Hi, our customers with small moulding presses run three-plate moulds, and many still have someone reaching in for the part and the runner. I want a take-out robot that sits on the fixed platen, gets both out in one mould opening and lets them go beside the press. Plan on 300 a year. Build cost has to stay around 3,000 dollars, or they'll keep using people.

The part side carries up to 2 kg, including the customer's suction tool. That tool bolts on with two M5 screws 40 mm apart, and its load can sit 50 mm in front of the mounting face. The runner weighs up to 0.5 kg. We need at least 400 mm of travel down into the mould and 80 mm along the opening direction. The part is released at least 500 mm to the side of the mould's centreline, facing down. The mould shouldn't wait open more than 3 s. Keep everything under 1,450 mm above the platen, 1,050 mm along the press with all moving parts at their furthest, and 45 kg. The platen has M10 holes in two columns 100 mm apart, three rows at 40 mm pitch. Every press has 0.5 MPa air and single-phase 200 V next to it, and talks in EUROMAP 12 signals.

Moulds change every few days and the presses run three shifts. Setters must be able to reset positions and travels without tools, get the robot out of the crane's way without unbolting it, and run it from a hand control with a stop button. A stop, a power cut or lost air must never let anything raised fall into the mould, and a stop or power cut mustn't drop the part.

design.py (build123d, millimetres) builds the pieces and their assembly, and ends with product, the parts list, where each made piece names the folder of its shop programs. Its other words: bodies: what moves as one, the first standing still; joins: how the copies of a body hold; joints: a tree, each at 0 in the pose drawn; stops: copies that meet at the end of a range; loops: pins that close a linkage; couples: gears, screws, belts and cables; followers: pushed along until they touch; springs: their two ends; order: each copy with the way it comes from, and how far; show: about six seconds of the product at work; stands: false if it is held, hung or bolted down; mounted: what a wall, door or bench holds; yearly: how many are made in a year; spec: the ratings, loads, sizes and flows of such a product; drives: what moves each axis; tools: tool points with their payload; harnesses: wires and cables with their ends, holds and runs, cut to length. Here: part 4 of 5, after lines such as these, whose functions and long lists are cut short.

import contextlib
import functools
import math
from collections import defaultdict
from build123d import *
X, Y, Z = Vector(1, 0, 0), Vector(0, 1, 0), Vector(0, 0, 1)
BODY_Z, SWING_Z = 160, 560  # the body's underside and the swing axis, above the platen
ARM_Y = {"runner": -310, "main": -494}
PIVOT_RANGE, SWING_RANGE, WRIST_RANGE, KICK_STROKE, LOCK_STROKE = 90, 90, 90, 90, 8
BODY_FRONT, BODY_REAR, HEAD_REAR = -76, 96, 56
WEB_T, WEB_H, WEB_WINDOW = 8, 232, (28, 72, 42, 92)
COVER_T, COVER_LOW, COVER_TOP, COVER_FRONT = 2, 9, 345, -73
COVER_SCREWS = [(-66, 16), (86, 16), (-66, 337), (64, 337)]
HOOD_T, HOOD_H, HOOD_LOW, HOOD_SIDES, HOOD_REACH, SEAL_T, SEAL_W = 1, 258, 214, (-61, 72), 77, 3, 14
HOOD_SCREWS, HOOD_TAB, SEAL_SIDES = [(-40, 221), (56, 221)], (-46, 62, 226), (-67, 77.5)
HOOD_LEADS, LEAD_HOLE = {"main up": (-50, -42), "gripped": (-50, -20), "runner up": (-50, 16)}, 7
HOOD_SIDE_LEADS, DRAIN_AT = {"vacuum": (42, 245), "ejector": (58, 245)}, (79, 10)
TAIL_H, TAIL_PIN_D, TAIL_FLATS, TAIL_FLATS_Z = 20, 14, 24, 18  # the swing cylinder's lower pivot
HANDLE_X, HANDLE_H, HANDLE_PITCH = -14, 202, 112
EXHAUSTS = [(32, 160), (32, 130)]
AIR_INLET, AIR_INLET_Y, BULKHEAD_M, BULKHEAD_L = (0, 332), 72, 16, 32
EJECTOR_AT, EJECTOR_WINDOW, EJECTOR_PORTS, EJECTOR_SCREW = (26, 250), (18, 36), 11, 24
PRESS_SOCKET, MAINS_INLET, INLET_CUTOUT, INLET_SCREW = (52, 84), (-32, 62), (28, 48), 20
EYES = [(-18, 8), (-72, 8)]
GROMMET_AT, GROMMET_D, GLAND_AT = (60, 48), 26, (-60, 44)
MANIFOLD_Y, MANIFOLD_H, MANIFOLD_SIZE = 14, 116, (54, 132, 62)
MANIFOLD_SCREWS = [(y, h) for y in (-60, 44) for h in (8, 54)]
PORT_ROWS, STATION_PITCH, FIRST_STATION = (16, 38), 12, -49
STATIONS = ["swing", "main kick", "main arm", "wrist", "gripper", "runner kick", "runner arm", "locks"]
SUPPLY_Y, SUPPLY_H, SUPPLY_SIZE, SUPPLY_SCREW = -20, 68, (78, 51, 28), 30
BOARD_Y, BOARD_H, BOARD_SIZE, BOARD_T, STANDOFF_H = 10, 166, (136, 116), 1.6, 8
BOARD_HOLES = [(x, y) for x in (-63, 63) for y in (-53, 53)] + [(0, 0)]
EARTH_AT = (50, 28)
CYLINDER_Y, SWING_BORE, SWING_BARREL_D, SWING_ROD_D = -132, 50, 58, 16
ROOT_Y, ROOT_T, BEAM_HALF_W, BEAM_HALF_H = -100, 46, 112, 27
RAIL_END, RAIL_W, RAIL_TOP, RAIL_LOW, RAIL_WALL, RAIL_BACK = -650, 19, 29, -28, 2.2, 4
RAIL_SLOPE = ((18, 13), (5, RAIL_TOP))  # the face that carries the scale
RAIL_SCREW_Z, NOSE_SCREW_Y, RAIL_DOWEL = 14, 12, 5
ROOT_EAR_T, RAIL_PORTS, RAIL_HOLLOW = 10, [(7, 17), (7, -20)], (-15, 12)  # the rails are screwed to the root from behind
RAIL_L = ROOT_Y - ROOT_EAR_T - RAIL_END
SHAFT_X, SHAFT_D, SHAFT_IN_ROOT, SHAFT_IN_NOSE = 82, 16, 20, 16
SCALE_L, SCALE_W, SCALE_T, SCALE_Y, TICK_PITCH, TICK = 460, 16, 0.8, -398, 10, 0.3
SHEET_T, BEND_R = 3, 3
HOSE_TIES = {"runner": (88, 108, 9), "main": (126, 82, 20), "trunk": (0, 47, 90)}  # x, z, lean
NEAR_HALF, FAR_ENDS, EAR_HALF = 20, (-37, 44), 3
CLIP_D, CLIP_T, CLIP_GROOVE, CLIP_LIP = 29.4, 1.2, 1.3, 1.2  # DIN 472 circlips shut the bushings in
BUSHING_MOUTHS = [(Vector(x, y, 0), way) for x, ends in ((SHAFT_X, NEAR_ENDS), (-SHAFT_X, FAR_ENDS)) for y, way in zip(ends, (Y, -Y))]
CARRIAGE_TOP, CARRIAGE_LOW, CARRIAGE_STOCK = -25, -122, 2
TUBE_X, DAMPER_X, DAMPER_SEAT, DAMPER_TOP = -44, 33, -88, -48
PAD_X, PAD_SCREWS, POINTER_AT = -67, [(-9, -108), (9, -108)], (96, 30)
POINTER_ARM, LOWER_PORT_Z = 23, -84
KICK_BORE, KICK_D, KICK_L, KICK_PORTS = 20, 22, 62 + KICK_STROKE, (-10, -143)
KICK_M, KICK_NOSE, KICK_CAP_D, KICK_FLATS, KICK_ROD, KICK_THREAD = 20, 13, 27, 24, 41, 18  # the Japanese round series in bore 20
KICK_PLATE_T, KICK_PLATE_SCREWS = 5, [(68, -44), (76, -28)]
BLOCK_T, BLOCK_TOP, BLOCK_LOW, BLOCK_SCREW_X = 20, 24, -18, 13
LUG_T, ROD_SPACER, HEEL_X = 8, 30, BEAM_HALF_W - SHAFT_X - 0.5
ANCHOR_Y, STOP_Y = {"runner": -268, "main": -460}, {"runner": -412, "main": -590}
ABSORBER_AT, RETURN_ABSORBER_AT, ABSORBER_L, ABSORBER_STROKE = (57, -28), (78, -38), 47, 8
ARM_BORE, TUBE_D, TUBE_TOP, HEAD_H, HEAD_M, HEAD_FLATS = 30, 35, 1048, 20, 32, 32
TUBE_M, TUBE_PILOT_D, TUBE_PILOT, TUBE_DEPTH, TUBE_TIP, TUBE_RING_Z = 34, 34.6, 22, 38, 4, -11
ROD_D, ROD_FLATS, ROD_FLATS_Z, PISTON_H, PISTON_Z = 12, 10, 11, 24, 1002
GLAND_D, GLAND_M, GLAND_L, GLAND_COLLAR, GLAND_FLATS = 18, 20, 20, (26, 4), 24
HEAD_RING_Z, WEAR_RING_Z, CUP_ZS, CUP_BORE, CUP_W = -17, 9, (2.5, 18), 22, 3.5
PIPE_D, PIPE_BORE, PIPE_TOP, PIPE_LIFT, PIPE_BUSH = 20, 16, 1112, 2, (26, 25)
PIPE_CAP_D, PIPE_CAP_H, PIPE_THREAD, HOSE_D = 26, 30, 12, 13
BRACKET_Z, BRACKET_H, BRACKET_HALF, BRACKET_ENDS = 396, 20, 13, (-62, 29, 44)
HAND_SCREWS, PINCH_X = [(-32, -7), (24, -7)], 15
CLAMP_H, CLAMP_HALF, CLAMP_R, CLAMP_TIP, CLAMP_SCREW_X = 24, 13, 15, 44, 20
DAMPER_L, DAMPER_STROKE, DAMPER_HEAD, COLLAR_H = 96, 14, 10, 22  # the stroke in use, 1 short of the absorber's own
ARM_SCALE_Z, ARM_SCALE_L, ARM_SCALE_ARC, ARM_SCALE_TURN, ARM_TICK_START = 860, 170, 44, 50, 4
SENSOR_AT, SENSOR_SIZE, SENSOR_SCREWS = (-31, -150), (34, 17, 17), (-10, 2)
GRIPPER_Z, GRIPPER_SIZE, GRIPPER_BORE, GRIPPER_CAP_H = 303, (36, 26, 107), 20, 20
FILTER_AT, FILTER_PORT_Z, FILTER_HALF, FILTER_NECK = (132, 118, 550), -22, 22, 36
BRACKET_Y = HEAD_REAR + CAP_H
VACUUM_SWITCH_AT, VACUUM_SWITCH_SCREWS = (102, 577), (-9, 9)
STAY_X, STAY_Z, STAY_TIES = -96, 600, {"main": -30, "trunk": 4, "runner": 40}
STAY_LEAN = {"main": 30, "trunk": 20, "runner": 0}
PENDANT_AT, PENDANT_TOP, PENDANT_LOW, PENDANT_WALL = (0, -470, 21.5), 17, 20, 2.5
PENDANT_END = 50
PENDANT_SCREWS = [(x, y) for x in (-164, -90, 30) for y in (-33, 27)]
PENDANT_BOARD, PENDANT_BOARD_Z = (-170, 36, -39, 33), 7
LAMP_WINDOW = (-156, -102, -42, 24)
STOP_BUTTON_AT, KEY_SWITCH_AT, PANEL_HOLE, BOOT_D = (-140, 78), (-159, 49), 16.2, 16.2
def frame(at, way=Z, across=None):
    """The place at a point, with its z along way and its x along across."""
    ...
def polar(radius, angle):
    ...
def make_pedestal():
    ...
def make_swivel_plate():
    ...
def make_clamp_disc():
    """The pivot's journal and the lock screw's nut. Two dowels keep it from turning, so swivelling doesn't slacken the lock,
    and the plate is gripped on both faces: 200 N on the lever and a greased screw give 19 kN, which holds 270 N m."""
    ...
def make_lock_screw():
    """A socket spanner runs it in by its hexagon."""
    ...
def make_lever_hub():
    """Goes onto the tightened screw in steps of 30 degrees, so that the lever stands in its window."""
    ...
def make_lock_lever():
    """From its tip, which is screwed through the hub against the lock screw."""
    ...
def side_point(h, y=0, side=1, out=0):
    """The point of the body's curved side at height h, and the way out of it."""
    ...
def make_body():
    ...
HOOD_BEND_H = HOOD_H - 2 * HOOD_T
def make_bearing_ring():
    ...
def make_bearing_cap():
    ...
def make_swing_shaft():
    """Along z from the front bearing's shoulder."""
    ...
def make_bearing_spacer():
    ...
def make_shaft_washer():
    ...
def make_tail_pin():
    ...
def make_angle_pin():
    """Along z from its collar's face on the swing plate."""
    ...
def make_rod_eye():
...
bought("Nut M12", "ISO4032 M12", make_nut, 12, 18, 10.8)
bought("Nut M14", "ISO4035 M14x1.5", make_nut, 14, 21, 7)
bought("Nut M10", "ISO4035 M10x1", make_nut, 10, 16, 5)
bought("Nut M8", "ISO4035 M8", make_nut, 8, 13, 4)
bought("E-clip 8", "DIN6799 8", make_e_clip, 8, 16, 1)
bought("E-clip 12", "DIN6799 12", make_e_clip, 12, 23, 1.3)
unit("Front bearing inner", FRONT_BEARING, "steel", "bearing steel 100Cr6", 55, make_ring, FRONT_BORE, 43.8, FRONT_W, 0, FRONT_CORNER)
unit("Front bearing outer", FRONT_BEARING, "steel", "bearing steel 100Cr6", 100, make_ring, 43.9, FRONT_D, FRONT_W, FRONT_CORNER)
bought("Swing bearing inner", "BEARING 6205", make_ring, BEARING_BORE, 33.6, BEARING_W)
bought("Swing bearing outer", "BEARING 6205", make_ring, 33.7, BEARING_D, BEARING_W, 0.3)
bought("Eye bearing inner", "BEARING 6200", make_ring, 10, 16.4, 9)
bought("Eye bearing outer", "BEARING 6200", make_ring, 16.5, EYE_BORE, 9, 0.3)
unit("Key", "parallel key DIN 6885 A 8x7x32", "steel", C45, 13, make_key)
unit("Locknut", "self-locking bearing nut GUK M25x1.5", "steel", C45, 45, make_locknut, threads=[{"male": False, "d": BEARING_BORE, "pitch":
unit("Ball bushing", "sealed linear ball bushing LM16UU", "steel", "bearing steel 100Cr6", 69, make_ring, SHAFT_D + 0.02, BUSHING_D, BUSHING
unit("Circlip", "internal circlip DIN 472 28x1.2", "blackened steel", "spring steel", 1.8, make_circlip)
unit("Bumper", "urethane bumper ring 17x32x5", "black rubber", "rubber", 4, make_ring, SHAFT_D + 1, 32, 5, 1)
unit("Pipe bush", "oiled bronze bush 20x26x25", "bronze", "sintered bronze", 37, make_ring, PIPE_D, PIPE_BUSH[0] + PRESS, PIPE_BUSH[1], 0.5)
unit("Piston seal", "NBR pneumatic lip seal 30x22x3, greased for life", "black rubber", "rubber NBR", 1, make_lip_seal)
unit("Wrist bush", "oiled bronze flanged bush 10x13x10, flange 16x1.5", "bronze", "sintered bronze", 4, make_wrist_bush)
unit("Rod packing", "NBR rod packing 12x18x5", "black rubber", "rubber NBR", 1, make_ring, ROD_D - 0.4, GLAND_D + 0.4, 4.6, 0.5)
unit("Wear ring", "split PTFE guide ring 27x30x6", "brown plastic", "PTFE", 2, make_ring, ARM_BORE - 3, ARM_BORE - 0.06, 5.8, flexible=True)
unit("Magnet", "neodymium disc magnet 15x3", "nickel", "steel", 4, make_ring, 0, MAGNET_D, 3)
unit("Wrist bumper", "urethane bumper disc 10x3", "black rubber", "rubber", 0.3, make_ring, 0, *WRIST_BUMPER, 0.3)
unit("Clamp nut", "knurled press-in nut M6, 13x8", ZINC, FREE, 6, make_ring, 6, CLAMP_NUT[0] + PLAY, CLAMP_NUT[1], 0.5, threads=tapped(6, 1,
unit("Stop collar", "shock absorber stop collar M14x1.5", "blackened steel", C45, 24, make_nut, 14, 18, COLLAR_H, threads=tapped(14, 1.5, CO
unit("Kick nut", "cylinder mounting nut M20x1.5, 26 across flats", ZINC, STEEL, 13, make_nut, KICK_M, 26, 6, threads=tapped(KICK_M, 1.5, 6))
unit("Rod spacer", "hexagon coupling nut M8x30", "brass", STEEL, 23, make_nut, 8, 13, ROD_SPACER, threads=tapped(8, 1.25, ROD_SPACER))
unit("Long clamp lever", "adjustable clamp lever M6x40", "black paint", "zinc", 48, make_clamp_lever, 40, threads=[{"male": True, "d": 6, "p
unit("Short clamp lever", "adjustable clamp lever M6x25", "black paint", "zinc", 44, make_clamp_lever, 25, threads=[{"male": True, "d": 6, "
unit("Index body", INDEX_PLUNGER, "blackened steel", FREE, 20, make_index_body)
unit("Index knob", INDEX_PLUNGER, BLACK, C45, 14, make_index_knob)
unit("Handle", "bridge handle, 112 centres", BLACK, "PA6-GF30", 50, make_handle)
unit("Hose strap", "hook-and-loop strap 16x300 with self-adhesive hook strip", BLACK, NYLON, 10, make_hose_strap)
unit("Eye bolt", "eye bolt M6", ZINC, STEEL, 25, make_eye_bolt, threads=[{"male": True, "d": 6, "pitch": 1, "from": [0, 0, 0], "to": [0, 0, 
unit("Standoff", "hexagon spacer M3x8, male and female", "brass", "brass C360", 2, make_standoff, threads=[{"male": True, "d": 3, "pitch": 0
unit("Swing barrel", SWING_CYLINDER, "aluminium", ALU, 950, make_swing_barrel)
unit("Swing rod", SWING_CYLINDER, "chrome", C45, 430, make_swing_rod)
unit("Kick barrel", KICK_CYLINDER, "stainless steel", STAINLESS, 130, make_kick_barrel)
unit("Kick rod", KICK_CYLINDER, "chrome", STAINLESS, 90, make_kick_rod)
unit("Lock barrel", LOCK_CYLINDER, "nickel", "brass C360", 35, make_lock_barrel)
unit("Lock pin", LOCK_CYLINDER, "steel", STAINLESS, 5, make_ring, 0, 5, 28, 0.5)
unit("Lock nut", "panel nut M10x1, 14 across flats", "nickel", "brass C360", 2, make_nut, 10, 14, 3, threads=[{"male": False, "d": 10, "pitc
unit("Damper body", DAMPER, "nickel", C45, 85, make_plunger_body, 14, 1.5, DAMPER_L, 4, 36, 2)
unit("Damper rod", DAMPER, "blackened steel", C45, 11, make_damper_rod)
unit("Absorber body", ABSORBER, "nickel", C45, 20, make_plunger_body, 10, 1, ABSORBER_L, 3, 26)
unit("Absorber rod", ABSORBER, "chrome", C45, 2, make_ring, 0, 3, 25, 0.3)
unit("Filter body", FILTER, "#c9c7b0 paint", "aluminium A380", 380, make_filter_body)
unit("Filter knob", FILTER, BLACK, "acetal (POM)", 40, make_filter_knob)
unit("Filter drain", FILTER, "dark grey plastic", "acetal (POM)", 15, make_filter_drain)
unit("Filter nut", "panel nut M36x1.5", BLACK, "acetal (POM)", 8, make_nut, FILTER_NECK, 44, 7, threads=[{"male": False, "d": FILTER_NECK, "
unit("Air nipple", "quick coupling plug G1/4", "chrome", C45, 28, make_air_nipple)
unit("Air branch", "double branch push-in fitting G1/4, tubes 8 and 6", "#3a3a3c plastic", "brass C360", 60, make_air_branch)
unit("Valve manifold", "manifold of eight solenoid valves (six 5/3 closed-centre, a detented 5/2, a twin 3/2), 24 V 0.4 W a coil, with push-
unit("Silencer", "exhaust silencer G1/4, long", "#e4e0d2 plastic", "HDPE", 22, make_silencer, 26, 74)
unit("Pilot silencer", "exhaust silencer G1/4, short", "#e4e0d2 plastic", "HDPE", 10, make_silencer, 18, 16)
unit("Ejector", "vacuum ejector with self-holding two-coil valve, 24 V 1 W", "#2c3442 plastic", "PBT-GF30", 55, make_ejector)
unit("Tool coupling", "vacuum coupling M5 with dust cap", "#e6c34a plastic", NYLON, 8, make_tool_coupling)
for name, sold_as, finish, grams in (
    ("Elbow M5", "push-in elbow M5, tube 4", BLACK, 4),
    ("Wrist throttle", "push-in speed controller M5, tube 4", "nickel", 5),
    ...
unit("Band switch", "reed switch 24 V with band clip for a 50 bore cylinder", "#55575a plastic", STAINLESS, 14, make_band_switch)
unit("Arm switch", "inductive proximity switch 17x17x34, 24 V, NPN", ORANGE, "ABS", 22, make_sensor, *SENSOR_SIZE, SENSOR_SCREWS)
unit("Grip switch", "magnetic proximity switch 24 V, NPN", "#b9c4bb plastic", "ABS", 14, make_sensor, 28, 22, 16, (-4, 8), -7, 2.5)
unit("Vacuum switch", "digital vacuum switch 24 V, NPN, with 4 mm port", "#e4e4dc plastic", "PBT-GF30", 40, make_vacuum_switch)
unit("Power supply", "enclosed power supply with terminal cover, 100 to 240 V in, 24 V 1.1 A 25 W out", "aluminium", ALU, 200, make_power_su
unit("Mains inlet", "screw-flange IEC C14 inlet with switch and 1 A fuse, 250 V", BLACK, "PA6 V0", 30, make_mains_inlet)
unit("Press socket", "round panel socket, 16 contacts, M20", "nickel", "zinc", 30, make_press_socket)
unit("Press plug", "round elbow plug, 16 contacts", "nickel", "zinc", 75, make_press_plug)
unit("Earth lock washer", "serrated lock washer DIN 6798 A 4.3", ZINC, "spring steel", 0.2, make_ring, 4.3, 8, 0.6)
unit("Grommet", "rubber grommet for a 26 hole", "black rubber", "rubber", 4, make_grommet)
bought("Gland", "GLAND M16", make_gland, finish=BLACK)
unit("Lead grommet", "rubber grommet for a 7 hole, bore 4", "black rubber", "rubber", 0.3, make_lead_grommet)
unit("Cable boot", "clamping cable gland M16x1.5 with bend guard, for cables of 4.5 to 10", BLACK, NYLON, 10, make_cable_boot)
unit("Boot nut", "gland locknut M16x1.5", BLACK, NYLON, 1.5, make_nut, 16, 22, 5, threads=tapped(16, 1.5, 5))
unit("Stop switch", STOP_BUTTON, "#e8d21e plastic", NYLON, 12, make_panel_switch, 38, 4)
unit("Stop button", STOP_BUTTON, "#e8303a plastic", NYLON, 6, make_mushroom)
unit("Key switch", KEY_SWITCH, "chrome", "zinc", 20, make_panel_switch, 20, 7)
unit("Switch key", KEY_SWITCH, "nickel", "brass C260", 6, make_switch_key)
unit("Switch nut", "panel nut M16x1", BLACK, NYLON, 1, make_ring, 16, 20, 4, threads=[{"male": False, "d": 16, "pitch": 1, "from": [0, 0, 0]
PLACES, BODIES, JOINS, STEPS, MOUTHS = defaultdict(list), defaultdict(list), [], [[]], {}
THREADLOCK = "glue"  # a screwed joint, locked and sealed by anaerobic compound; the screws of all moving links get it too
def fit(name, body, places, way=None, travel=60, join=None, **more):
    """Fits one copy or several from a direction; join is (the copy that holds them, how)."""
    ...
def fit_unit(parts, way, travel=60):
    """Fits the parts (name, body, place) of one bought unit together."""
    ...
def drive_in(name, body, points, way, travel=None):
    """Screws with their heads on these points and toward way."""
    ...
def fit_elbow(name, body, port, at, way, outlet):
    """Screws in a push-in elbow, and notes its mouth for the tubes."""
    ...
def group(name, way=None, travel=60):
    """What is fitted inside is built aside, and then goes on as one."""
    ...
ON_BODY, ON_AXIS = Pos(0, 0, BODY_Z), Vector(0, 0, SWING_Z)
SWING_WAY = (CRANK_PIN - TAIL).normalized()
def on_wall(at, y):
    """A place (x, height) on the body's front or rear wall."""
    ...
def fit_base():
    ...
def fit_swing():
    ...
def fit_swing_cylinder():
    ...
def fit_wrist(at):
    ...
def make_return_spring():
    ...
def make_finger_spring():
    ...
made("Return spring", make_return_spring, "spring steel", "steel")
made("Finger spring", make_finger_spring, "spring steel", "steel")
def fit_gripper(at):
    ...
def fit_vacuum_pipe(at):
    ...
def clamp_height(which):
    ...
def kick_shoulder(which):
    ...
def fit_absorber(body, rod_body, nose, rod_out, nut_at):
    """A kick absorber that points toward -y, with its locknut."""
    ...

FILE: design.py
def fit_arm(which):
    """A carriage with its arm, hand and kick cylinder, built at the bench."""
    slide, arm, at = f"{which} carriage", f"{which} arm", Y * ARM_Y[which]
    centre, tube = at + ON_AXIS, at + X * TUBE_X
    low, top = SWING_Z + CARRIAGE_LOW, SWING_Z + CARRIAGE_TOP
    carriage = fit("Carriage", slide, Pos(centre))
    pressed = (carriage, "press")
    for mouth, way in BUSHING_MOUTHS[:1] + BUSHING_MOUTHS[2:]:  # one in the near boss, two in the far one
        fit("Ball bushing", slide, frame(centre + mouth + way * (CLIP_LIP + CLIP_GROOVE), way), -way, 50, pressed)
    for mouth, way in BUSHING_MOUTHS:
        fit("Circlip", slide, frame(centre + mouth + way * CLIP_LIP, way, Z), -way, 10, (carriage, "snap"))
    fit("Bumper", slide, frame(centre + Vector(-SHAFT_X, FAR_ENDS[0], 0), -Y), -Y, 10, (carriage, "glue"))
    fit("Pipe bush", slide, frame(at + Z * top, -Z), Z, 40, pressed)
    fit("Pipe bush", slide, Pos(at + Z * low), -Z, 40, pressed)
    fit("Rod packing", slide, Pos(tube + Z * (low + GLAND_L + 0.2)), -Z, 30)
    fit("Rod gland", slide, Pos(tube + Z * low), -Z, 30)
    fit(o_ring(TUBE_M + 0.5), slide, Pos(tube + Z * (top + TUBE_RING_Z)), Z, 20)
    damper, pressed_in = at + Vector(DAMPER_X, 0, BRACKET_Z + BRACKET_H), DAMPER_HEAD + 1.5
    upper_rod = frame(damper + Z * (DAMPER_L + 2 * pressed_in + DAMPER_STROKE), -Z)
    damper_body, *_ = fit_unit([("Damper body", slide, Pos(damper + Z * pressed_in)), ("Damper rod", f"{which} rise damper", Pos(damper)), ("Damper rod", f"{which} drop damper", upper_rod)], -Z, 120)
    fit("Nut M14", slide, frame(centre + Vector(DAMPER_X, 0, DAMPER_SEAT), -Z, Y), -Z, 70)
    fit("Stop collar", slide, frame(damper, Z, Y), -Z, 30, (damper_body, THREADLOCK))
    fit_absorber(slide, f"{which} absorber", centre + Vector(ABSORBER_AT[0], -NEAR_HALF, ABSORBER_AT[1]), ABSORBER_STROKE, 2 * NEAR_HALF)
    with group(f"{which} piston", Z, 140):
        rod = fit("Piston rod", arm, Pos(tube + Z * ROD_LOW))
        fit("Piston", arm, Pos(tube + Z * PISTON_Z), Z, 20, (rod, THREADLOCK))
        fit("Wear ring", arm, Pos(tube + Z * (PISTON_Z + WEAR_RING_Z + 0.1)), in_place="opened")
        fit("Piston seal", arm, [frame(tube + Z * (PISTON_Z + CUP_ZS[0] + CUP_W), -Z), Pos(tube + Z * (PISTON_Z + CUP_ZS[1]))], in_place="opened")
    barrel = fit("Cylinder tube", slide, Pos(tube + Z * TUBE_LOW), Z, 545, (carriage, THREADLOCK))
    fit("Arm scale", slide, Pos(tube + Z * ARM_SCALE_Z) * Rot(0, 0, ARM_SCALE_TURN - ARM_SCALE_ARC / 2), Vector(*polar(1, ARM_SCALE_TURN)), 10, (barrel, "glue"))
    with group(f"{which} head", Z, 30):
        fit("Cylinder head", slide, Pos(tube + Z * TUBE_TOP))
        fit(o_ring(ARM_BORE - 3.5), slide, Pos(tube + Z * (TUBE_TOP + HEAD_RING_Z)), -Z, 10)
    fit_elbow("Throttle", slide, f"{which} arm A", tube + Vector(0, TUBE_D / 2 - 2, TUBE_TOP + HEAD_H / 2), Y, -Z)
    fit_elbow("Throttle", slide, f"{which} arm B", tube + Vector(0, 20, SWING_Z + LOWER_PORT_Z), Y, Z)
    bracket = fit("End bracket", arm, Pos(at + Z * BRACKET_Z), -Z, 40)
    pipe = fit("Guide pipe", arm, Pos(at + Z * (BRACKET_Z + PIPE_LIFT)), Z, 150)
    JOINS.append([bracket, pipe, "clamp"])
    drive_in(screw(6, 20), arm, [tube + Z * (BRACKET_Z + 7)], -Z)
    drive_in(screw(4, 25), arm, [at + Vector(PINCH_X, -BRACKET_HALF, BRACKET_Z + BRACKET_H / 2)], -Y)
    with group(f"{which} stop clamp", Z, 140):  # with its lever slack it slides along the pipe; listed as set
        clamp = fit("Stop clamp", arm, Pos(at + Z * clamp_height(which)), join=(pipe, "clamp"))
        fit("Clamp nut", arm, frame(at + Vector(CLAMP_SCREW_X, -CLAMP_HALF, clamp_height(which) + CLAMP_H / 2), Y), -Y, 12, (clamp, "press"))
    fit("Short clamp lever", arm, frame(at + Vector(CLAMP_SCREW_X, CLAMP_HALF, clamp_height(which) + CLAMP_H / 2), Y, Z), Y, 30)
    if which == "main":
        fit_vacuum_pipe(at)
    fit("Pipe cap", arm, Pos(at + Z * (PIPE_TOP - PIPE_THREAD)), Z, 20)
    (fit_wrist if which == "main" else fit_gripper)(at)
    with group(f"{which} lock", -X, 30):
        outer = centre + X * (PAD_X - SHEET_T)
        fit("Sensor plate", slide, frame(outer, X, Y))
        lock = outer + Z * LOCK_PIN_Z
        fit_unit([("Lock barrel", slide, frame(lock, X)), ("Lock pin", f"{which} lock", frame(lock - X * (22 - LOCK_STROKE), X))], -X, 20)
        fit("Lock nut", slide, frame(lock + X * SHEET_T, X, Z), X, 15)
        fit_elbow("Elbow M5", slide, f"{which} lock", lock - X * 34, -X, Z)
        fit("Arm switch", slide, frame(centre + Vector(PAD_X, *SENSOR_AT), X, Y), X, 20)
        drive_in(screw(3, 20), slide, [centre + Vector(PAD_X + SENSOR_SIZE[2], SENSOR_AT[0] + y, SENSOR_AT[1]) for y in SENSOR_SCREWS], X)
    drive_in(screw(4, 10), slide, [outer + Vector(0, y, z) for y, z in PAD_SCREWS], -X)
    if which == "runner":
        fit("Kick plate", slide, frame(centre - Y * NEAR_HALF, -Y, X), -Y, 20)
        drive_in(screw(5, 16), slide, [centre + Vector(x, -NEAR_HALF - KICK_PLATE_T, z) for x, z in KICK_PLATE_SCREWS], -Y)
    shoulder, ports = kick_shoulder(which), Z if which == "main" else -Z
    fit_unit([("Kick barrel", slide, frame(shoulder, Y, ports)), ("Kick rod", "beam", frame(shoulder, Y))], -Y, 100)
    fit("Kick nut", slide, frame(shoulder + Y * (2 * EAR_HALF if which == "main" else KICK_PLATE_T), Y, Z), Y, 90)
    for y, port in zip(KICK_PORTS, "BA"):
        fit_elbow("Throttle", slide, f"{which} kick {port}", shoulder + Y * y + ports * KICK_FLATS / 2, ports, KICK_OUTLETS[which, port])
    rod_end = Vector(shoulder.X, ANCHOR_Y[which] - BLOCK_T / 2 - ROD_SPACER * (which == "runner"), shoulder.Z)
    fit("Nut M8", "beam", frame(rod_end, -Y, Z), Y, 25)
    if which == "runner":
        fit("Rod spacer", "beam", frame(rod_end, Y, Z), Y, 25)


KICK_OUTLETS = {("main", "A"): Vector(*polar(1, 110)), ("main", "B"): Vector(*polar(1, 215)), ("runner", "A"): Vector(*polar(1, 100)), ("runner", "B"): Vector(*polar(1, 125))}


def fit_block(name, body, y, lever_angle, join=None):
    """Slides a clamp block onto the near shaft."""
    # The lever turns on its stud to clamp; it is listed with its block, as when tight
    block_copy = fit(name, body, Pos(SHAFT_X, y, SWING_Z), -Y, y - RAIL_END + 20, join)
    fit("Long clamp lever", body, frame((SHAFT_X + BLOCK_SCREW_X, y, SWING_Z + BLOCK_TOP), Z, Vector(*polar(1, lever_angle))), Z, 45)
    return block_copy


def fit_beam():
    for which, anchor_lever, stop_lever in (("runner", 40, -10), ("main", -82, -80)):
        fit_block(f"{which.title()} anchor", "beam", ANCHOR_Y[which], anchor_lever, ("Kick shaft-1", "clamp"))  # with its lever slack it slides, and takes the carriage along; listed as set
        back = Vector(RETURN_ABSORBER_AT[0], ARM_Y[which] + NEAR_HALF, SWING_Z + RETURN_ABSORBER_AT[1])
        fit_absorber("beam", f"{which} return absorber", back, 0, ANCHOR_Y[which] + BLOCK_T / 2 - back.Y)
        with group(f"{which} carriage", -Y, ARM_Y[which] - RAIL_END + 60):
            fit_arm(which)
        shoulder = kick_shoulder(which)
        if which == "runner":
            drive_in("Rod screw", "beam", [(shoulder.X, ANCHOR_Y[which] + BLOCK_T / 2, shoulder.Z)], Y)
        else:
            fit("Nut M8", "beam", frame((shoulder.X, ANCHOR_Y[which] - BLOCK_T / 2 + LUG_T, shoulder.Z), Y, Z), Y, 20)
        fit_block("Kick stop", f"{which} stop", STOP_Y[which], stop_lever)
    nose = fit("Beam nose", "beam", Pos(0, RAIL_END, SWING_Z), -Y, 30)
    y = RAIL_END + NOSE_SCREW_Y
    for side, name, under_head in ((1, "Near rail", SHEET_T), (-1, "Far rail", 0)):
        fit(dowel(RAIL_DOWEL, 16), "beam", frame((side * (BEAM_HALF_W - 9), y, SWING_Z), side * X), side * X, 20, (nose, "press"))
        fit(name, "beam", frame((side * BEAM_HALF_W, RAIL_END + RAIL_L / 2, SWING_Z), Z, side * X), side * X, 30)
        drive_in(screw(6, 25), "beam", [(side * (BEAM_HALF_W + x), ROOT_Y + under_head, SWING_Z + z) for x, z in RAIL_PORTS], Y)
        drive_in(screw(6, 16), "beam", [(side * (BEAM_HALF_W + RAIL_BACK), y, SWING_Z + z) for z in (RAIL_SCREW_Z, -RAIL_SCREW_Z)], side * X)
    low, high = (Vector(BEAM_HALF_W + x, SCALE_Y, SWING_Z + z) for x, z in RAIL_SLOPE)
    up = (high - low).normalized()
    fit("Scale", "beam", frame(high - up * 2, Y.cross(up), Y), Y.cross(up), 10, ("Near rail-1", "glue"))
    middle, out = (Vector(-v.X, v.Y, v.Z) for v in ((low + high) * 0.5, Y.cross(up)))  # the same face of the far rail
    fit("Hose strap", "beam", frame(middle, out, Y), out, 10, ("Far rail-1", "glue"))  # ties the main hose loop back while the robot is turned away
    for which, y in ARM_Y.items():
        at = Vector(POINTER_AT[0], y, SWING_Z + POINTER_AT[1] + 1)
        fit("Pointer", f"{which} carriage", frame(at + X * POINTER_ARM, -Z, Y), Z, 10)
        drive_in("Pan screw", f"{which} carriage", [at], Z)


MANIFOLD = Vector(WEB_T / 2, MANIFOLD_Y, BODY_Z + MANIFOLD_H)
SUPPLY = frame((-WEB_T / 2, SUPPLY_Y, BODY_Z + SUPPLY_H), -X, -Y)
BOARD = frame((-WEB_T / 2 - STANDOFF_H, BOARD_Y, BODY_Z + BOARD_H), -X, -Y)
EARTH = Vector(-WEB_T / 2, EARTH_AT[0], BODY_Z + EARTH_AT[1])
BRANCH = frame(Vector(FILTER_AT) + Vector(0, -FILTER_HALF, FILTER_PORT_Z), -Y, -Z)
VACUUM_SWITCH = Vector(VACUUM_SWITCH_AT[0], BRACKET_Y, VACUUM_SWITCH_AT[1])


def fit_controls():
    fit("Valve manifold", "body", Pos(MANIFOLD), X, 100)
    drive_in(screw(4, 12), "body", [MANIFOLD + Vector(6, y, z) for y, z in MANIFOLD_SCREWS], X)
    for name, at in zip(("Silencer", "Pilot silencer"), EXHAUSTS):
        fit(name, "body", frame(on_wall(at, MANIFOLD_Y + MANIFOLD_SIZE[1] / 2), Y), Y, 40)
    fit("Power supply", "body", SUPPLY, -X, 100)
    drive_in("Pan screw", "body", [(SUPPLY * Pos(0, side * SUPPLY_SCREW, 1.5)).position for side in (1, -1)], -X)
    fit("Earth lock washer", "body", frame(EARTH, -X), -X, 100)
    drive_in(bought("Earth screw", "ISO4762 M4x8", make_cap_screw, 4, 8), "body", [EARTH - X * 1.4], -X)
    with group("hood", -X, 100):
        hood = fit("Electrics hood", "body", frame((-WEB_T / 2, 0, BODY_Z + HOOD_BEND_H), -X, -Y))
        fit("Hood seal", "body", Pos(0, 0, BODY_Z + HOOD_H), Z, 10, (hood, "glue"))
        fit("Lead grommet", "body", [frame((x, y, BODY_Z + HOOD_H), -Z) for x, y in HOOD_LEADS.values()], Z, 10, (hood, "snap"))
        fit("Lead grommet", "body", [frame((-WEB_T / 2, y, BODY_Z + h), -X) for y, h in HOOD_SIDE_LEADS.values()], X, 10, (hood, "snap"))
    drive_in("Pan screw", "body", [(-WEB_T / 2 - HOOD_T, y, BODY_Z + h) for y, h in HOOD_SCREWS], -X)
    fit("Standoff", "body", [BOARD * Pos(x, y, -STANDOFF_H) for x, y in BOARD_HOLES], -X, 100)
    fit("Control board", "body", BOARD, -X, 100)
    drive_in("Pan screw", "body", [(BOARD * Pos(x, y, BOARD_T)).position for x, y in BOARD_HOLES], -X)
    fit("Mains inlet", "body", frame(on_wall(MAINS_INLET, BODY_REAR), Y, -X), Y, 30)
    drive_in(screw(3, 8), "body", [on_wall(MAINS_INLET, BODY_REAR + 3) + X * side * INLET_SCREW for side in (1, -1)], Y)
    fit("Press socket", "body", frame(on_wall(PRESS_SOCKET, BODY_REAR), Y), Y, 20)
    fit("Press plug", "body", frame(on_wall(PRESS_SOCKET, BODY_REAR), Y, -Z), Y, 20)
    fit("Grommet", "body", frame(on_wall(GROMMET_AT, BODY_FRONT), -Y), -Y, 15, ("Body-1", "press"))
    fit("Gland", "body", frame(on_wall(GLAND_AT, BODY_FRONT), -Y), -Y, 12)
    fit("Ejector", "body", frame(on_wall(EJECTOR_AT, BODY_REAR), Y, X), Y, 20)
    drive_in(screw(4, 12), "body", [on_wall(EJECTOR_AT, BODY_REAR + 4) + Z * side * EJECTOR_SCREW for side in (1, -1)], Y)
    fit("Handle", "body", frame(on_wall((HANDLE_X, HANDLE_H), BODY_REAR), Y, X), Y, 20)
    drive_in(screw(6, 20), "body", [on_wall((HANDLE_X + side * HANDLE_PITCH / 2, HANDLE_H), BODY_REAR + 10) for side in (1, -1)], Y)
    fit("Eye bolt", "body", [frame(on_wall(at, BODY_REAR), Y, Z) for at in EYES], Y, 15)
    fit_elbow("Inlet elbow", "body", "inlet", on_wall(AIR_INLET, AIR_INLET_Y), Y, Vector(*polar(1, -100)).rotate(Axis.X, 90))
    fit("Vacuum switch", "body", frame(VACUUM_SWITCH, -Y, X), -Y, 20)
    drive_in(screw(3, 8), "body", [VACUUM_SWITCH + Vector(x, SHEET_T, 0) for x in VACUUM_SWITCH_SCREWS], Y)
    with group("filter", -Z, 70):
        fit_unit([(name, "body", Pos(FILTER_AT)) for name in ("Filter body", "Filter knob", "Filter drain")], None)
        fit("Air nipple", "body", frame(Vector(FILTER_AT) + Vector(0, FILTER_HALF, FILTER_PORT_Z), Y), Y, 15)
        fit("Air branch", "body", BRANCH, -Y, 15)
    fit("Filter nut", "body", Pos(Vector(FILTER_AT) + Z * SHEET_T), Z, 70)


def fit_pendant():
    at = Vector(PENDANT_AT)
    with group("pendant", -X, 100):
        top = fit("Pendant top", "pendant", Pos(at))
        x0, x1, y0, y1 = LAMP_WINDOW
        fit("Lamp window", "pendant", Pos(at + Vector((x0 + x1) / 2, (y0 + y1) / 2, PENDANT_TOP - 1)), Z, 10, (top, "glue"))
        for names, (x, y) in ((("Stop switch", "Stop button"), STOP_BUTTON_AT), (("Key switch", "Switch key"), KEY_SWITCH_AT)):
            fit_unit([(name, "pendant", Pos(at + Vector(x, y, PENDANT_TOP)) * Rot(0, 0, 50)) for name in names], Z, 25)
            fit("Switch nut", "pendant", frame(at + Vector(x, y, PENDANT_TOP - PENDANT_WALL), -Z), -Z, 25)
        fit("Key mat", "pendant", Pos(at + Z * (PENDANT_BOARD_Z + BOARD_T)), -Z, 25)
        fit("Pendant board", "pendant", Pos(at + Z * PENDANT_BOARD_Z), -Z, 25)
        fit("Boot nut", "pendant", frame(at + X * (PENDANT_END - PENDANT_WALL - 0.4), -X, Y), -Z, 30)
        fit("Cable boot", "pendant", frame(at + X * PENDANT_END, X), X, 15)
        fit("Pendant base", "pendant", Pos(at), -Z, 30)
        drive_in("Pendant screw", "pendant", [at + Vector(x, y, PENDANT_BOARD_Z - 2) for x, y in PENDANT_SCREWS], -Z, 40)


fit_base()
fit("Tail pin", "body", frame(on_wall((0, TAIL_H), BODY_FRONT), -Y, X), -Y, 30)
fit_swing()
fit_swing_cylinder()
fit_beam()
fit_controls()
fit_pendant()
for side, name in ((1, "Valve cover"), (-1, "Board cover")):
    fit(name, "body", ON_BODY, side * X, 12)
    for y, h in COVER_SCREWS:
        at, way = side_point(h, y, side, COVER_T)
        drive_in("Cover screw", "body", [at + Z * BODY_Z], way)


# The boards' sockets: place on the board, and nets from pin 1 on. Empty pins keep a lead out of the sockets with another pin-out
VALVE_NETS = [f"{name.upper().replace(' ', '_')}_{side}" for name in STATIONS[:-1] for side in "AB"]
PRESS_NETS = ["STOP_1", "STOP_2", "STOP_2", "SAFE", "ROBOT_STOP_A", "ROBOT_STOP_B", "CLOSE_A", "CLOSE_B", "START_A", "START_B", "EJECT_A", "EJECT_B", "MOULD_OPEN", "EJECTED", "PRESS_AUTO", "GND"]
PENDANT_NETS = ["+24V", "GND", "BUS_A", "BUS_B", "STOP_1", "ROBOT_STOP_A", "ROBOT_STOP_B"]
CONTROL_SOCKETS = {
    "supply": (14, -50, ["24V_IN", "GND"]),
    "pendant": (42, -50, PENDANT_NETS),
    "valves": (-11, -50, ["VALVES", *VALVE_NETS, "GND", "", ""]),
    "press": (-42, -50, PRESS_NETS),
    "swung in": (-22, -34, ["SWUNG_IN", "GND"]),
    "swung out": (-38, -34, ["SWUNG_OUT", "GND"]),
    "main up": (50, 50, ["+24V", "MAIN_UP", "GND"]),
    "runner up": (-4, 50, ["+24V", "RUNNER_UP", "GND"]),
    "gripped": (32, 50, ["+24V", "GRIPPED", "GND"]),
    "vacuum": (-32, 50, ["+24V", "VACUUM_OK", "GND"]),
    "ejector": (-50, 50, ["VALVES", "VACUUM_ON", "VACUUM_OFF", ""]),
}
PENDANT_SOCKETS = {"cable": (-32, 0, PENDANT_NETS, 90), "stop": (-128, 16, ["+24V", "STOP_1", "ROBOT_STOP_A", "ROBOT_STOP_B"], 180), "key": (-148, 4, ["AUTO", "GND"], 180)}

# Mains, 200 V 0.25 A: inlet with switch and 1 A fuse, power supply, and the earth screw, which earths body and supply (Mains).
# +24V, 1.1 A from the supply, fused on the board: sensors, relays, buzzer, the pendant (Pendant cable), and each board's 5 V 0.5 A converter.
# Stop chain: the stop button's first contact, the press's stop contact and its gate contact, in series (STOP_1, STOP_2, SAFE). The button's second contact stops the press (ROBOT_STOP).
# VALVES, 24 V 0.3 A from the chain through two force-guided relays, which stay out until the reset key is pressed: eight valves (Valve lead), the ejector (Ejector lead) and the press's permissions.
# Inputs by optocoupler: arm-up switches (Main and Runner carriage), swing switches (Swung in, Swung out), grip switch (Hands), vacuum switch (Vacuum switch), the press's contacts (Press), SAFE and VALVES.
# To the press, as in EUROMAP 12: start, eject, and close, which is also wired through contacts for both arms up, or swung out.
# Air, 0.5 MPa: filter-regulator to manifold and ejector. The drop locks' valve hangs straight on VALVES: they spring in at a stop, and when air or mains fails.
# Without power the closed-centre valves hold swing, kicks, arms and wrist where they are, and gripper and ejector keep their loads. The gripper is single-acting, and its valve comes with the second port plugged.


def end(on, by, at, out, **more):
    return {"on": on, "by": by, "at": list(at), "out": list(out), **more}


def port(name):
    on, at, out = MOUTHS[name]
    return end(on, "fitting", at, out)


def valve(station, row, under=False):
    y = FIRST_STATION + STATIONS.index(station) * STATION_PITCH
    return end("Valve manifold-1", "fitting", MANIFOLD + Vector(PORT_ROWS[row], y, 0 if under else MANIFOLD_SIZE[2]), -Z if under else Z)


def pressure_port(x):
    return end("Valve manifold-1", "fitting", MANIFOLD + Vector(x, MANIFOLD_SIZE[1] / 2 - 10, MANIFOLD_SIZE[2]), Z)


def ejector(x, z, by="fitting"):
    return end("Ejector-1", by, on_wall(EJECTOR_AT, BODY_REAR) + Vector(x, 0, z), -Y)


def socket(name, board="Control board-1", sockets=CONTROL_SOCKETS, **more):
    return {"board": board, "ref": f"J{list(sockets).index(name) + 1}", "keyed": "a label on plug and board", **more}


def hold(at, along, **by):
    return {**by, "at": list(at), "along": list(along)}


def tube(d, colour, start, stop):
    return {"kind": f"{colour} PU hose", "d": d, "from": start, "to": stop}


def cable(nets, start, stop, d=3.5, amps=0.02):
    colours = ["brown", "blue"] if len(nets) == 2 else ["brown", "black", "blue", "white", "green", "yellow", "grey", "pink"]
    return {"kind": f"{len(nets)}x0.14 robot cable", "d": d, "from": start, "to": stop, "cores": [[net, str(pin), str(pin), colour, amps] for pin, (net, colour) in enumerate(zip(nets, colours), 1)]}


def nets_of(name):
    return [net for net in CONTROL_SOCKETS[name][2] if net]


def harness(name, ends, runs, holds=None, after="Filter nut-1", **lines):
    return {"name": name, "after": after, "ends": ends, "holds": holds or {}, "runs": runs, **lines}


def stay_tie(name, radius):
    return hold((STAY_X + SHEET_T + radius, STAY_TIES[name], STAY_Z), Z.rotate(Axis.X, STAY_LEAN[name]), tie="Tube stay-1")


def through_hood(name):
    """The way of a switch's lead up through its grommet."""
    return [[*HOOD_LEADS[name], BODY_Z + HOOD_H + dz] for dz in (-8, 8)]


def carriage_harness(which, n, loop, kick_runs):
    """Four tubes for arm and kick, one for the drop lock, and the arm-up switch's lead."""
    y, lane, cylinder = ARM_Y[which], STAY_TIES[which], f"Cylinder tube-{n}"
    lines = [(f"{drive} {side}", f"{which} {drive}", row) for drive in ("arm", "kick") for row, side in enumerate("AB")]
    ends = {**{line: port(f"{which} {line}") for line, _, _ in lines}, **{f"valve {line}": valve(station, row) for line, station, row in lines}}
    ends.update({"lock": port(f"{which} lock"), "air": valve("locks", 2 - n), "board": socket(f"{which} up", fitted_in_place=True)})
    ends["switch"] = end(f"Arm switch-{n}", "lead", (PAD_X + SENSOR_SIZE[2] / 2, y + SENSOR_AT[0] - SENSOR_SIZE[0] / 2, SWING_Z + SENSOR_AT[1]), -Y)
    holds = {
        "gather": hold((16, lane + 10, 424), (-0.5, 0, 1)),
        "stay": stay_tie(which, 8.5),
        "carriage": hold((TUBE_X - 6, y + 27.5, 650), Z, tie=cylinder),
        "low": hold((TUBE_X - 2, y + 24, 570), Z, tie=cylinder),
        "riser": hold((TUBE_X - 16, y + 14, 730), Z, tie=cylinder),
        "top": hold((TUBE_X, y + 21, 900), Z, tie=cylinder),
    }
    runs = [
        *[[f"valve {line}", 91 + 4 * row, "gather"] for line, _, row in lines],
        ["air", 62 + 30 * n, "gather"],
        ["board", 252, *through_hood(f"{which} up"), [-68, lane - 6, 490], "stay"],
        {"via": ["gather", 222, [-30, lane, 464], [-72, lane, 500], "stay", *loop, "carriage"], "cover": "ties"},
        ["carriage", 81, "low", 73, "arm B"],
        ["carriage", 215, [-56, y + 28, 615], [-78, y + 30, 602], [-98, y + 26, 626], [-78, y + 16, 690], "riser", 172, "top", 136, "arm A"],
        ["low", 178, [-54, y + 28, 535], [-76, y + 28, 500], [-108, y + 6, 455], "lock"],
        ["low", 230, [-54, y + 26, 535], [-68, y + 18, 505], [-74, y - 14, 480], [-60, y - 52, 448], [-58, y - 68, 426], "switch"],
        *kick_runs,
    ]
    tubes = [tube(6, "red" if line in ("arm B", "kick A") else "black", f"valve {line}", line) for line, _, _ in lines]
    return harness(f"{which.title()} carriage", ends, runs, holds, cables=[*tubes, tube(4, "orange", "air", "lock"), cable(nets_of(f"{which} up"), "board", "switch")])


def hose_tie(name, radius):
    x, z, lean = HOSE_TIES[name]
    return hold((x, ROOT_Y - radius, SWING_Z + z), Z.rotate(Axis.Y, lean), tie="Hose plate-1")


def band_switch(n):
    return end(f"Band switch-{n}", "lead", (PLACES["Band switch"][n - 1] * Pos(SWING_BARREL_D / 2 + 5, 0, -11)).position, -SWING_WAY)


def supply_terminal(k):
    return end("Power supply-1", "ferrule", (SUPPLY * Pos(-SUPPLY_SIZE[0] / 2, 9 * k - 18, 9)).position, Y)


def inlet_tab(k):
    return end("Mains inlet-1", "spade 4.8", on_wall(MAINS_INLET, BODY_REAR - 22) + Z * (12 * k - 12), -Y)


def panel_switch(name, at, pins):
    return end(name, "solder", Vector(PENDANT_AT) + Vector(*at), -Z, row=list(X), pitch=10 / pins)


GREEN_HOSE = "white-green conduit 10"
MAIN_Y, RUNNER_Y = ARM_Y["main"], ARM_Y["runner"]
COIL = [[round(v) for v in Vector(40 - 5 * k, -625, 15 + 340 * math.sin(math.pi * (k + 2.5) / 36)) + Vector(*polar(80, -45 * k))] for k in range(21)]
POLES = ["L", "N", "PE"]  # on the supply, the earth terminal parts mains from 24 V
PRESS_PINS = {str(k + 1): list(on_wall(PRESS_SOCKET, BODY_REAR - 12) + Vector(k % 4 - 1.5, 0, k // 4 - 1.5) * 3) for k in range(len(PRESS_NETS))}
IN_PENDANT = {"board": "Pendant board-1", "sockets": PENDANT_SOCKETS}
HARNESSES = [
    harness(
        "Mains",
        {**{pole: inlet_tab(k) for k, pole in enumerate(POLES)}, **{f"supply {pole}": supply_terminal(k) for k, pole in enumerate(POLES)}, "earth": end("Earth screw-1", "ring M4", EARTH - X * 0.6, -Y, row=list(-X))},
        [*({"via": [pole, 46, f"supply {pole}"], "cover": "sleeve"} for pole in "LN"), ["PE", 125, [-44, 52, 230], [-46, 34, 205], [-18, 24, 190], "earth"], ["supply PE", 105, [-26, 38, 230], [-38, 32, 208], [-18, 24, 193], "earth"]],
        wires=[["L", "L.1", "supply L.1", "0.75 mm2 brown 600 V", 0.25], ["N", "N.1", "supply N.1", "0.75 mm2 blue 600 V", 0.25], *(["PE", f"{name}.1", "earth.1", "0.75 mm2 green-yellow"] for name in ("PE", "supply PE"))],
    ),
    harness(
        "Low voltage",
        {"supply": {**supply_terminal(3.5), "row": list(-Z), "pitch": 9}, "board": socket("supply")},
        [{"via": ["supply", 100, [-22, 36, 248], [-42, 22, 256], [-42, 0, 272], "board"], "cover": "sleeve"}],
        wires=[["24V_IN", "supply.1", "board.1", "AWG22 red", 1], ["GND", "supply.2", "board.2", "AWG22 black", 1]],
    ),
    harness(
        "Valve lead",
        {"valves": end("Valve manifold-1", "lead", MANIFOLD + Vector(20, 20, 0), -Z, row=list(X), pitch=1.27), "board": socket("valves")},
        [{"via": ["valves", 150, [2, 44, 240], [-40, 42, 250], [-50, 26, 270], "board"], "cover": "sleeve"}],
        wires=[[net, f"board.{pin}", f"valves.{pin}", "AWG26 blue", 0.15 if net == "VALVES" else 0.02] for pin, net in enumerate(nets_of("valves"), 1)],
    ),
    harness(
        "Press",
        {"socket": end("Press socket-1", "solder", on_wall(PRESS_SOCKET, BODY_REAR - 12), -Y, pins=PRESS_PINS), "board": socket("press")},
        [{"via": ["socket", 150, [30, 60, 242], [-20, 60, 246], [-44, 56, 262], "board"], "cover": "ties"}],
        wires=[[net, f"socket.{pin}", f"board.{pin}", "AWG24 yellow", 0.5] for pin, net in enumerate(PRESS_NETS, 1)],
    ),
    *[
        harness(f"Swing {side}", {"valve": valve("swing", row, True), "cylinder": port(f"swing {side}")}, [["valve", *way, "cylinder"]], cables=[tube(6, colour, "valve", "cylinder")])
        for side, row, colour, way in (("A", 0, "red", [235, [48, -52, 220], [60, -74, 203], [60, -100, 176], [46, -126, 172]]), ("B", 1, "black", [274, [56, -52, 222], [62, -74, 211], [58, -112, 224], [36, -126, 285]]))
    ],
    *[
        harness(name.capitalize(), {"switch": band_switch(n), "board": socket(name, fitted_in_place=True)}, [["board", *way, "switch"]], cables=[cable(nets_of(name), "board", "switch", 2.8)])
        for name, n, way in (
            ("swung in", 1, [395, [-58, 38, 270], [-40, 50, 236], [10, 46, 216], [50, 10, 208], [54, -74, 208], [52, -112, 204], [48, -148, 204], [26, -154, 214]]),
            ("swung out", 2, [442, [-58, 50, 270], [-40, 54, 236], [10, 50, 219], [50, 14, 212], [55, -74, 213], [50, -120, 228], [24, -152, 280]]),
        )
    ],
    harness(
        "Air supply",
        {"branch": end("Air branch-1", "fitting", (BRANCH * Pos(BRANCHES[2], 0, BRANCHES[0])).position, -Z), "inlet": port("inlet")},
        [["branch", 280, [126, 72, 448], [84, 126, 424], [34, 140, 418], [-6, 112, 428], "inlet"]],
        cables=[tube(8, "black", "branch", "inlet")],
    ),
    harness(
        "Manifold air",
        {"inlet": end("Inlet elbow-1", "fitting", on_wall(AIR_INLET, AIR_INLET_Y - BULKHEAD_L), -Y), "manifold": pressure_port(46)},
        [["inlet", 255, [10, 4, 492], [44, -4, 474], [56, 44, 420], "manifold"]],
        cables=[tube(8, "black", "inlet", "manifold")],
    ),
    harness(
        "Ejector air",
        {"branch": end("Air branch-1", "fitting", (BRANCH * Pos(-BRANCHES[2], 0, BRANCHES[1])).position, Z), "ejector": ejector(0, EJECTOR_PORTS)},
        [["branch", 360, [116, -4, 588], [88, -30, 556], [62, -26, 514], [38, -10, 470], [36, 40, 430], "ejector"]],
        cables=[tube(6, "orange", "branch", "ejector")],
    ),
    harness(
        "Vacuum gauge",
        {"switch": end("Vacuum switch-1", "fitting", VACUUM_SWITCH + Vector(-8, -24, -16), -Z), "ejector": ejector(4, -3)},
        [["switch", 222, [66, 26, 515], [30, 30, 480], [38, 56, 418], "ejector"]],
        cables=[tube(4, "black", "switch", "ejector")],
    ),
    harness(
        "Vacuum switch",
        {"switch": end("Vacuum switch-1", "lead", VACUUM_SWITCH + Vector(2, -24, -16), -Z), "board": socket("vacuum", fitted_in_place=True)},
        [["switch", 322, [68, 20, 513], [30, 50, 470], [24, 46, 412], [6, 42, 405], [-14, 42, 405], [-46, 42, 398], "board"]],
        cables=[cable(nets_of("vacuum"), "board", "switch")],
    ),
    harness(
        "Ejector lead",
        {"solenoid": ejector(0, -EJECTOR_PORTS, "lead"), "board": socket("ejector", fitted_in_place=True)},
        [["solenoid", 145, [22, 66, 402], [6, 58, 405], [-14, 58, 405], [-46, 60, 398], "board"]],
        cables=[cable(nets_of("ejector"), "board", "solenoid", 3.2, 0.05)],
    ),
    carriage_harness(
        "runner", 1,
        [700, [-84, 36, 741], [-88, -16, 836], [-76, -114, 874], [-60, -215, 836], [-56, -266, 754]],
        [["low", 205, [-30, -274, 520], [30, -274, 486], [76, -300, 486], "kick B"], ["low", 325, [-30, -274, 514], [30, -278, 478], [70, -312, 476], [88, -390, 484], "kick A"]],
    ),
    carriage_harness(
        "main", 2,
        [795, [-140, -84, 660], [-226, -170, 712], [-258, -269, 778], [-188, -359, 827], [-92, -432, 780]],
        [["carriage", 250, [-66, -478, 604], [-70, -520, 594], [-20, -552, 612], "kick B"], ["carriage", 290, [-66, -478, 604], [-72, -524, 596], [-10, -560, 620], [48, -586, 636], "kick A"]],
    ),
    harness(
        "Hands",
        {
            "valve A": valve("wrist", 0), "valve B": valve("wrist", 1), "valve grip": valve("gripper", 0), "ejector": ejector(-4, -3), "board": socket("gripped", fitted_in_place=True),
            "wrist A": port("wrist A"), "wrist B": port("wrist B"), "gripper": port("gripper A"), "vacuum": port("vacuum top"),
            "switch": end("Grip switch-1", "lead", (GRIPPER_SIZE[0] / 2 + 8, RUNNER_Y + 11, GRIPPER_Z - 10), Y),
        },
        [
            ["valve A", 88, "gather"], ["valve B", 95, "gather"], ["valve grip", 90, "gather"],
            ["ejector", 125, [14, 56, 394], [18, 20, 398], "gather"],
            ["board", 252, *through_hood("gripped"), [-68, 0, 490], "stay"],
            {"via": ["gather", 220, [-30, 8, 464], [-72, 12, 500], "stay", 264, [-80, -26, 644], [-72, -86, 642], [-48, -112, 616], "trunk"], "cover": "ties"},
            ["trunk", 126, [62, -110, 615], "runner root"],
            ["trunk", 148, [88, -110, 602], "main root"],
            {"via": ["runner root", 860, [104, -99, 778], [130, -77, 866], [168, -68, 1005], [185, -92, 1110], [152, -146, 1195], [88, -207, 1237], [20, -265, 1233], [0, -298, 1188], "runner cap"], "cover": GREEN_HOSE},
            {"via": ["main root", 1035, [154, -108, 707], [208, -112, 823], [256, -136, 981], [256, -191, 1119], [216, -280, 1226], [166, -347, 1268], [124, -394, 1273], [76, -445, 1246], [24, -481, 1190], "fork", 34, "main cap"], "cover": GREEN_HOSE},
            ["fork", 80, "vacuum"],
            ["main cap", 707, "main foot"],
            ["runner cap", 707, "runner foot"],
            ["main foot", 160, [0, MAIN_Y + 12, 385], [-14, MAIN_Y + 32, 382], [-44, MAIN_Y + 36, 390], [-70, MAIN_Y + 32, 380], "wrist A"],
            ["main foot", 115, [0, MAIN_Y + 12, 385], [8, MAIN_Y + 36, 380], [24, MAIN_Y + 46, 380], "wrist B"],
            ["runner foot", 100, [8, RUNNER_Y + 4, 378], [28, RUNNER_Y + 2, 354], "gripper"],
            ["runner foot", 145, [4, RUNNER_Y + 8, 370], [20, RUNNER_Y + 30, 320], "switch"],
        ],
        {
            "gather": hold((12, 8, 424), (-0.5, -0.2, 1)), "stay": stay_tie("trunk", 6), "trunk": hose_tie("trunk", 8.5), "runner root": hose_tie("runner", 7), "main root": hose_tie("main", 7),
            "fork": hold((3, MAIN_Y + 2, 1155), (0.2, 0.1, 1)),
            **{f"{which} cap": hold((0, y, PIPE_TOP + 10), Z, by=f"Pipe cap-{n}") for n, (which, y) in enumerate(ARM_Y.items(), 1)},
            **{f"{which} foot": hold((0, y, BRACKET_Z + BRACKET_H), Z) for which, y in ARM_Y.items()},
        },
        cables=[tube(4, "black", "valve A", "wrist A"), tube(4, "red", "valve B", "wrist B"), tube(4, "orange", "valve grip", "gripper"), tube(4, "black", "ejector", "vacuum"), cable(nets_of("gripped"), "board", "switch")],
    ),
    harness(
        "Tool vacuum",
        {"foot": port("vacuum foot"), "tool": port("tool")},
        [["foot", 190, [-8, -436, 320], [2, -446, 272], [24, -472, 276], "tool"]],
        cables=[tube(4, "black", "foot", "tool")],
    ),
    harness(
        "Stop button",
        {"button": panel_switch("Stop switch-1", STOP_BUTTON_AT, 4), "board": socket("stop", **IN_PENDANT)},
        [["button", 65, [-138, -402, 11], [-130, -425, 20], "board"]],
        after="Pendant board-1",
        wires=[[net, f"button.{pin}", f"board.{pin}", "AWG24 red", 0.5] for pin, net in enumerate(PENDANT_SOCKETS["stop"][2], 1)],
    ),
    harness(
        "Key switch",
        {"key": panel_switch("Key switch-1", KEY_SWITCH_AT, 2), "board": socket("key", **IN_PENDANT)},
        [["key", 50, [-153, -428, 11], [-148, -442, 19], "board"]],
        after="Pendant board-1",
        wires=[[net, f"key.{pin}", f"board.{pin}", "AWG26 white", 0.01] for pin, net in enumerate(PENDANT_SOCKETS["key"][2], 1)],
    ),

    harness(
        "Pendant cable",
        {"pendant": socket("cable", **IN_PENDANT, fitted_in_place=True), "board": socket("pendant", fitted_in_place=True, after="@pendant")},
        [["pendant", 97, "boot", 2220, [126, -490, 36], *COIL, [-196, -530, 285], [-205, -350, 200], [-160, -230, 180], [-100, -160, 195], "gland", 145, [-60, -30, 220], [-52, -28, 264], "board"]],
        {"boot": hold(Vector(PENDANT_AT) + X * (PENDANT_END + BOOT_L / 2), X, by="Cable boot-1"), "gland": hold(on_wall(GLAND_AT, BODY_FRONT - 10), Y, by="Gland-1", after="@pendant")},
        after="Cable boot-1",
        cables=[{**cable(PENDANT_NETS, "board", "pendant", PENDANT_CABLE_D, 0.4), "kind": "8x0.25 twisted-pair cable"}],
    ),
]


if __name__ == "__main__":
    assembly = Compound(children=[
        PLACES["Pedestal"][0] * make_pedestal(),  # Pedestal-1
        PLACES["Index body"][0] * SHAPES["Index body"](),  # Index body-1
        PLACES["Index knob"][0] * SHAPES["Index knob"](),  # Index knob-1
        *[place * SHAPES["Dowel 8x20"]() for place in PLACES["Dowel 8x20"]],  # Dowel 8x20
        PLACES["Swivel plate"][0] * make_swivel_plate(),  # Swivel plate-1
        PLACES["Clamp disc"][0] * make_clamp_disc(),  # Clamp disc-1
        PLACES["Dowel 8x16"][0] * SHAPES["Dowel 8x16"](),  # Dowel 8x16-1
        PLACES["Body"][0] * make_body(),  # Body-1
        *[place * SHAPES["Countersunk screw"]() for place in PLACES["Countersunk screw"]],  # Countersunk screw
        PLACES["Washer M16"][0] * SHAPES["Washer M16"](),  # Washer M16-1
        PLACES["Lock screw"][0] * make_lock_screw(),  # Lock screw-1
        PLACES["Lever hub"][0] * make_lever_hub(),  # Lever hub-1
        PLACES["Lock lever"][0] * make_lock_lever(),  # Lock lever-1
        PLACES["Tail pin"][0] * make_tail_pin(),  # Tail pin-1
        PLACES["Swing shaft"][0] * make_swing_shaft(),  # Swing shaft-1
        PLACES["Key"][0] * SHAPES["Key"](),  # Key-1
        PLACES["Bearing ring"][0] * make_bearing_ring(),  # Bearing ring-1
        PLACES["Front bearing inner"][0] * SHAPES["Front bearing inner"](),  # Front bearing inner-1
        PLACES["Front bearing outer"][0] * SHAPES["Front bearing outer"](),  # Front bearing outer-1
        PLACES["Swing bearing inner"][0] * SHAPES["Swing bearing inner"](),  # Swing bearing inner-1
        PLACES["Swing bearing outer"][0] * SHAPES["Swing bearing outer"](),  # Swing bearing outer-1
        PLACES["Bearing spacer"][0] * make_bearing_spacer(),  # Bearing spacer-1
        *[place * SHAPES["Screw M4x12"]() for place in PLACES["Screw M4x12"]],  # Screw M4x12
        PLACES["Locknut"][0] * SHAPES["Locknut"](),  # Locknut-1
        PLACES["Bearing cap"][0] * make_bearing_cap(),  # Bearing cap-1
        PLACES["Filter bracket"][0] * make_filter_bracket(),  # Filter bracket-1
        PLACES["Tube stay"][0] * make_tube_stay(),  # Tube stay-1
        *[place * SHAPES["Screw M5x30"]() for place in PLACES["Screw M5x30"]],  # Screw M5x30
        PLACES["Root bracket"][0] * make_root_bracket(),  # Root bracket-1
        *[place * make_kick_shaft() for place in PLACES["Kick shaft"]],  # Kick shaft
        *[place * SHAPES["Screw M8x30"]() for place in PLACES["Screw M8x30"]],  # Screw M8x30
        PLACES["Swing plate"][0] * make_swing_plate(),  # Swing plate-1
        *[place * SHAPES["Screw M6x60"]() for place in PLACES["Screw M6x60"]],  # Screw M6x60
        PLACES["Hose plate"][0] * make_hose_plate(),  # Hose plate-1
        *[place * SHAPES["Screw M5x12"]() for place in PLACES["Screw M5x12"]],  # Screw M5x12
        PLACES["Angle pin"][0] * make_angle_pin(),  # Angle pin-1
        PLACES["Washer M12"][0] * SHAPES["Washer M12"](),  # Washer M12-1
        PLACES["Nut M12"][0] * SHAPES["Nut M12"](),  # Nut M12-1
        PLACES["Shaft washer"][0] * make_shaft_washer(),  # Shaft washer-1
        PLACES["Screw M10x30"][0] * SHAPES["Screw M10x30"](),  # Screw M10x30-1
        PLACES["Swing barrel"][0] * SHAPES["Swing barrel"](),  # Swing barrel-1
        PLACES["Swing rod"][0] * SHAPES["Swing rod"](),  # Swing rod-1
        *[place * SHAPES["Band switch"]() for place in PLACES["Band switch"]],  # Band switch
        *[place * SHAPES["Throttle"]() for place in PLACES["Throttle"]],  # Throttle
        *[place * SHAPES["Nut M14"]() for place in PLACES["Nut M14"]],  # Nut M14
        PLACES["Rod eye"][0] * make_rod_eye(),  # Rod eye-1
        *[place * SHAPES["Eye bearing inner"]() for place in PLACES["Eye bearing inner"]],  # Eye bearing inner
        *[place * SHAPES["Eye bearing outer"]() for place in PLACES["Eye bearing outer"]],  # Eye bearing outer
        PLACES["E-clip 8"][0] * SHAPES["E-clip 8"](),  # E-clip 8-1
        PLACES["E-clip 12"][0] * SHAPES["E-clip 12"](),  # E-clip 12-1
        PLACES["Runner anchor"][0] * make_runner_anchor(),  # Runner anchor-1
        *[place * SHAPES["Long clamp lever"]() for place in PLACES["Long clamp lever"]],  # Long clamp lever
        *[place * SHAPES["Absorber body"]() for place in PLACES["Absorber body"]],  # Absorber body
        *[place * SHAPES["Absorber rod"]() for place in PLACES["Absorber rod"]],  # Absorber rod
        *[place * SHAPES["Nut M10"]() for place in PLACES["Nut M10"]],  # Nut M10
        *[place * make_carriage() for place in PLACES["Carriage"]],  # Carriage
        *[place * SHAPES["Ball bushing"]() for place in PLACES["Ball bushing"]],  # Ball bushing
        *[place * SHAPES["Circlip"]() for place in PLACES["Circlip"]],  # Circlip
        *[place * SHAPES["Bumper"]() for place in PLACES["Bumper"]],  # Bumper
        *[place * SHAPES["Pipe bush"]() for place in PLACES["Pipe bush"]],  # Pipe bush
        *[place * SHAPES["Rod packing"]() for place in PLACES["Rod packing"]],  # Rod packing
        *[place * make_rod_gland() for place in PLACES["Rod gland"]],  # Rod gland
        *[place * SHAPES["O-ring 34.5x2"]() for place in PLACES["O-ring 34.5x2"]],  # O-ring 34.5x2
        *[place * SHAPES["Damper body"]() for place in PLACES["Damper body"]],  # Damper body
        *[place * SHAPES["Damper rod"]() for place in PLACES["Damper rod"]],  # Damper rod
        *[place * SHAPES["Stop collar"]() for place in PLACES["Stop collar"]],  # Stop collar
        *[place * make_piston_rod() for place in PLACES["Piston rod"]],  # Piston rod
        *[place * make_piston() for place in PLACES["Piston"]],  # Piston
        *[place * SHAPES["Wear ring"]() for place in PLACES["Wear ring"]],  # Wear ring
        *[place * SHAPES["Piston seal"]() for place in PLACES["Piston seal"]],  # Piston seal
        *[place * make_cylinder_tube() for place in PLACES["Cylinder tube"]],  # Cylinder tube
        *[place * make_arm_scale() for place in PLACES["Arm scale"]],  # Arm scale
        *[place * make_cylinder_head() for place in PLACES["Cylinder head"]],  # Cylinder head
        *[place * SHAPES["O-ring 26.5x2"]() for place in PLACES["O-ring 26.5x2"]],  # O-ring 26.5x2
        *[place * make_end_bracket() for place in PLACES["End bracket"]],  # End bracket
        *[place * make_guide_pipe() for place in PLACES["Guide pipe"]],  # Guide pipe
        *[place * SHAPES["Screw M6x20"]() for place in PLACES["Screw M6x20"]],  # Screw M6x20
        *[place * SHAPES["Screw M4x25"]() for place in PLACES["Screw M4x25"]],  # Screw M4x25
        *[place * make_stop_clamp() for place in PLACES["Stop clamp"]],  # Stop clamp
        *[place * SHAPES["Clamp nut"]() for place in PLACES["Clamp nut"]],  # Clamp nut
        *[place * SHAPES["Short clamp lever"]() for place in PLACES["Short clamp lever"]],  # Short clamp lever
        *[place * make_pipe_cap() for place in PLACES["Pipe cap"]],  # Pipe cap
        PLACES["Gripper hanger"][0] * make_gripper_hanger(),  # Gripper hanger-1
        PLACES["Gripper body"][0] * make_gripper_body(),  # Gripper body-1
        PLACES["Return spring"][0] * make_return_spring(),  # Return spring-1
        PLACES["Gripper piston"][0] * make_gripper_piston(),  # Gripper piston-1
        PLACES["Wedge"][0] * make_wedge(),  # Wedge-1
        *[place * SHAPES["O-ring 16.5x2"]() for place in PLACES["O-ring 16.5x2"]],  # O-ring 16.5x2
        PLACES["Magnet"][0] * SHAPES["Magnet"](),  # Magnet-1
        *[place * make_finger() for place in PLACES["Finger"]],  # Finger
        *[place * make_roller() for place in PLACES["Roller"]],  # Roller
        *[place * SHAPES["Dowel 3x10"]() for place in PLACES["Dowel 3x10"]],  # Dowel 3x10
        *[place * SHAPES["Dowel 4x24"]() for place in PLACES["Dowel 4x24"]],  # Dowel 4x24
        PLACES["Finger spring"][0] * make_finger_spring(),  # Finger spring-1
        PLACES["O-ring 20x1.5"][0] * SHAPES["O-ring 20x1.5"](),  # O-ring 20x1.5-1
        PLACES["Gripper cap"][0] * make_gripper_cap(),  # Gripper cap-1
        *[place * SHAPES["Screw M3x25"]() for place in PLACES["Screw M3x25"]],  # Screw M3x25
        PLACES["Grip switch"][0] * SHAPES["Grip switch"](),  # Grip switch-1
        *[place * SHAPES["Screw M3x20"]() for place in PLACES["Screw M3x20"]],  # Screw M3x20
        *[place * SHAPES["Elbow M5"]() for place in PLACES["Elbow M5"]],  # Elbow M5
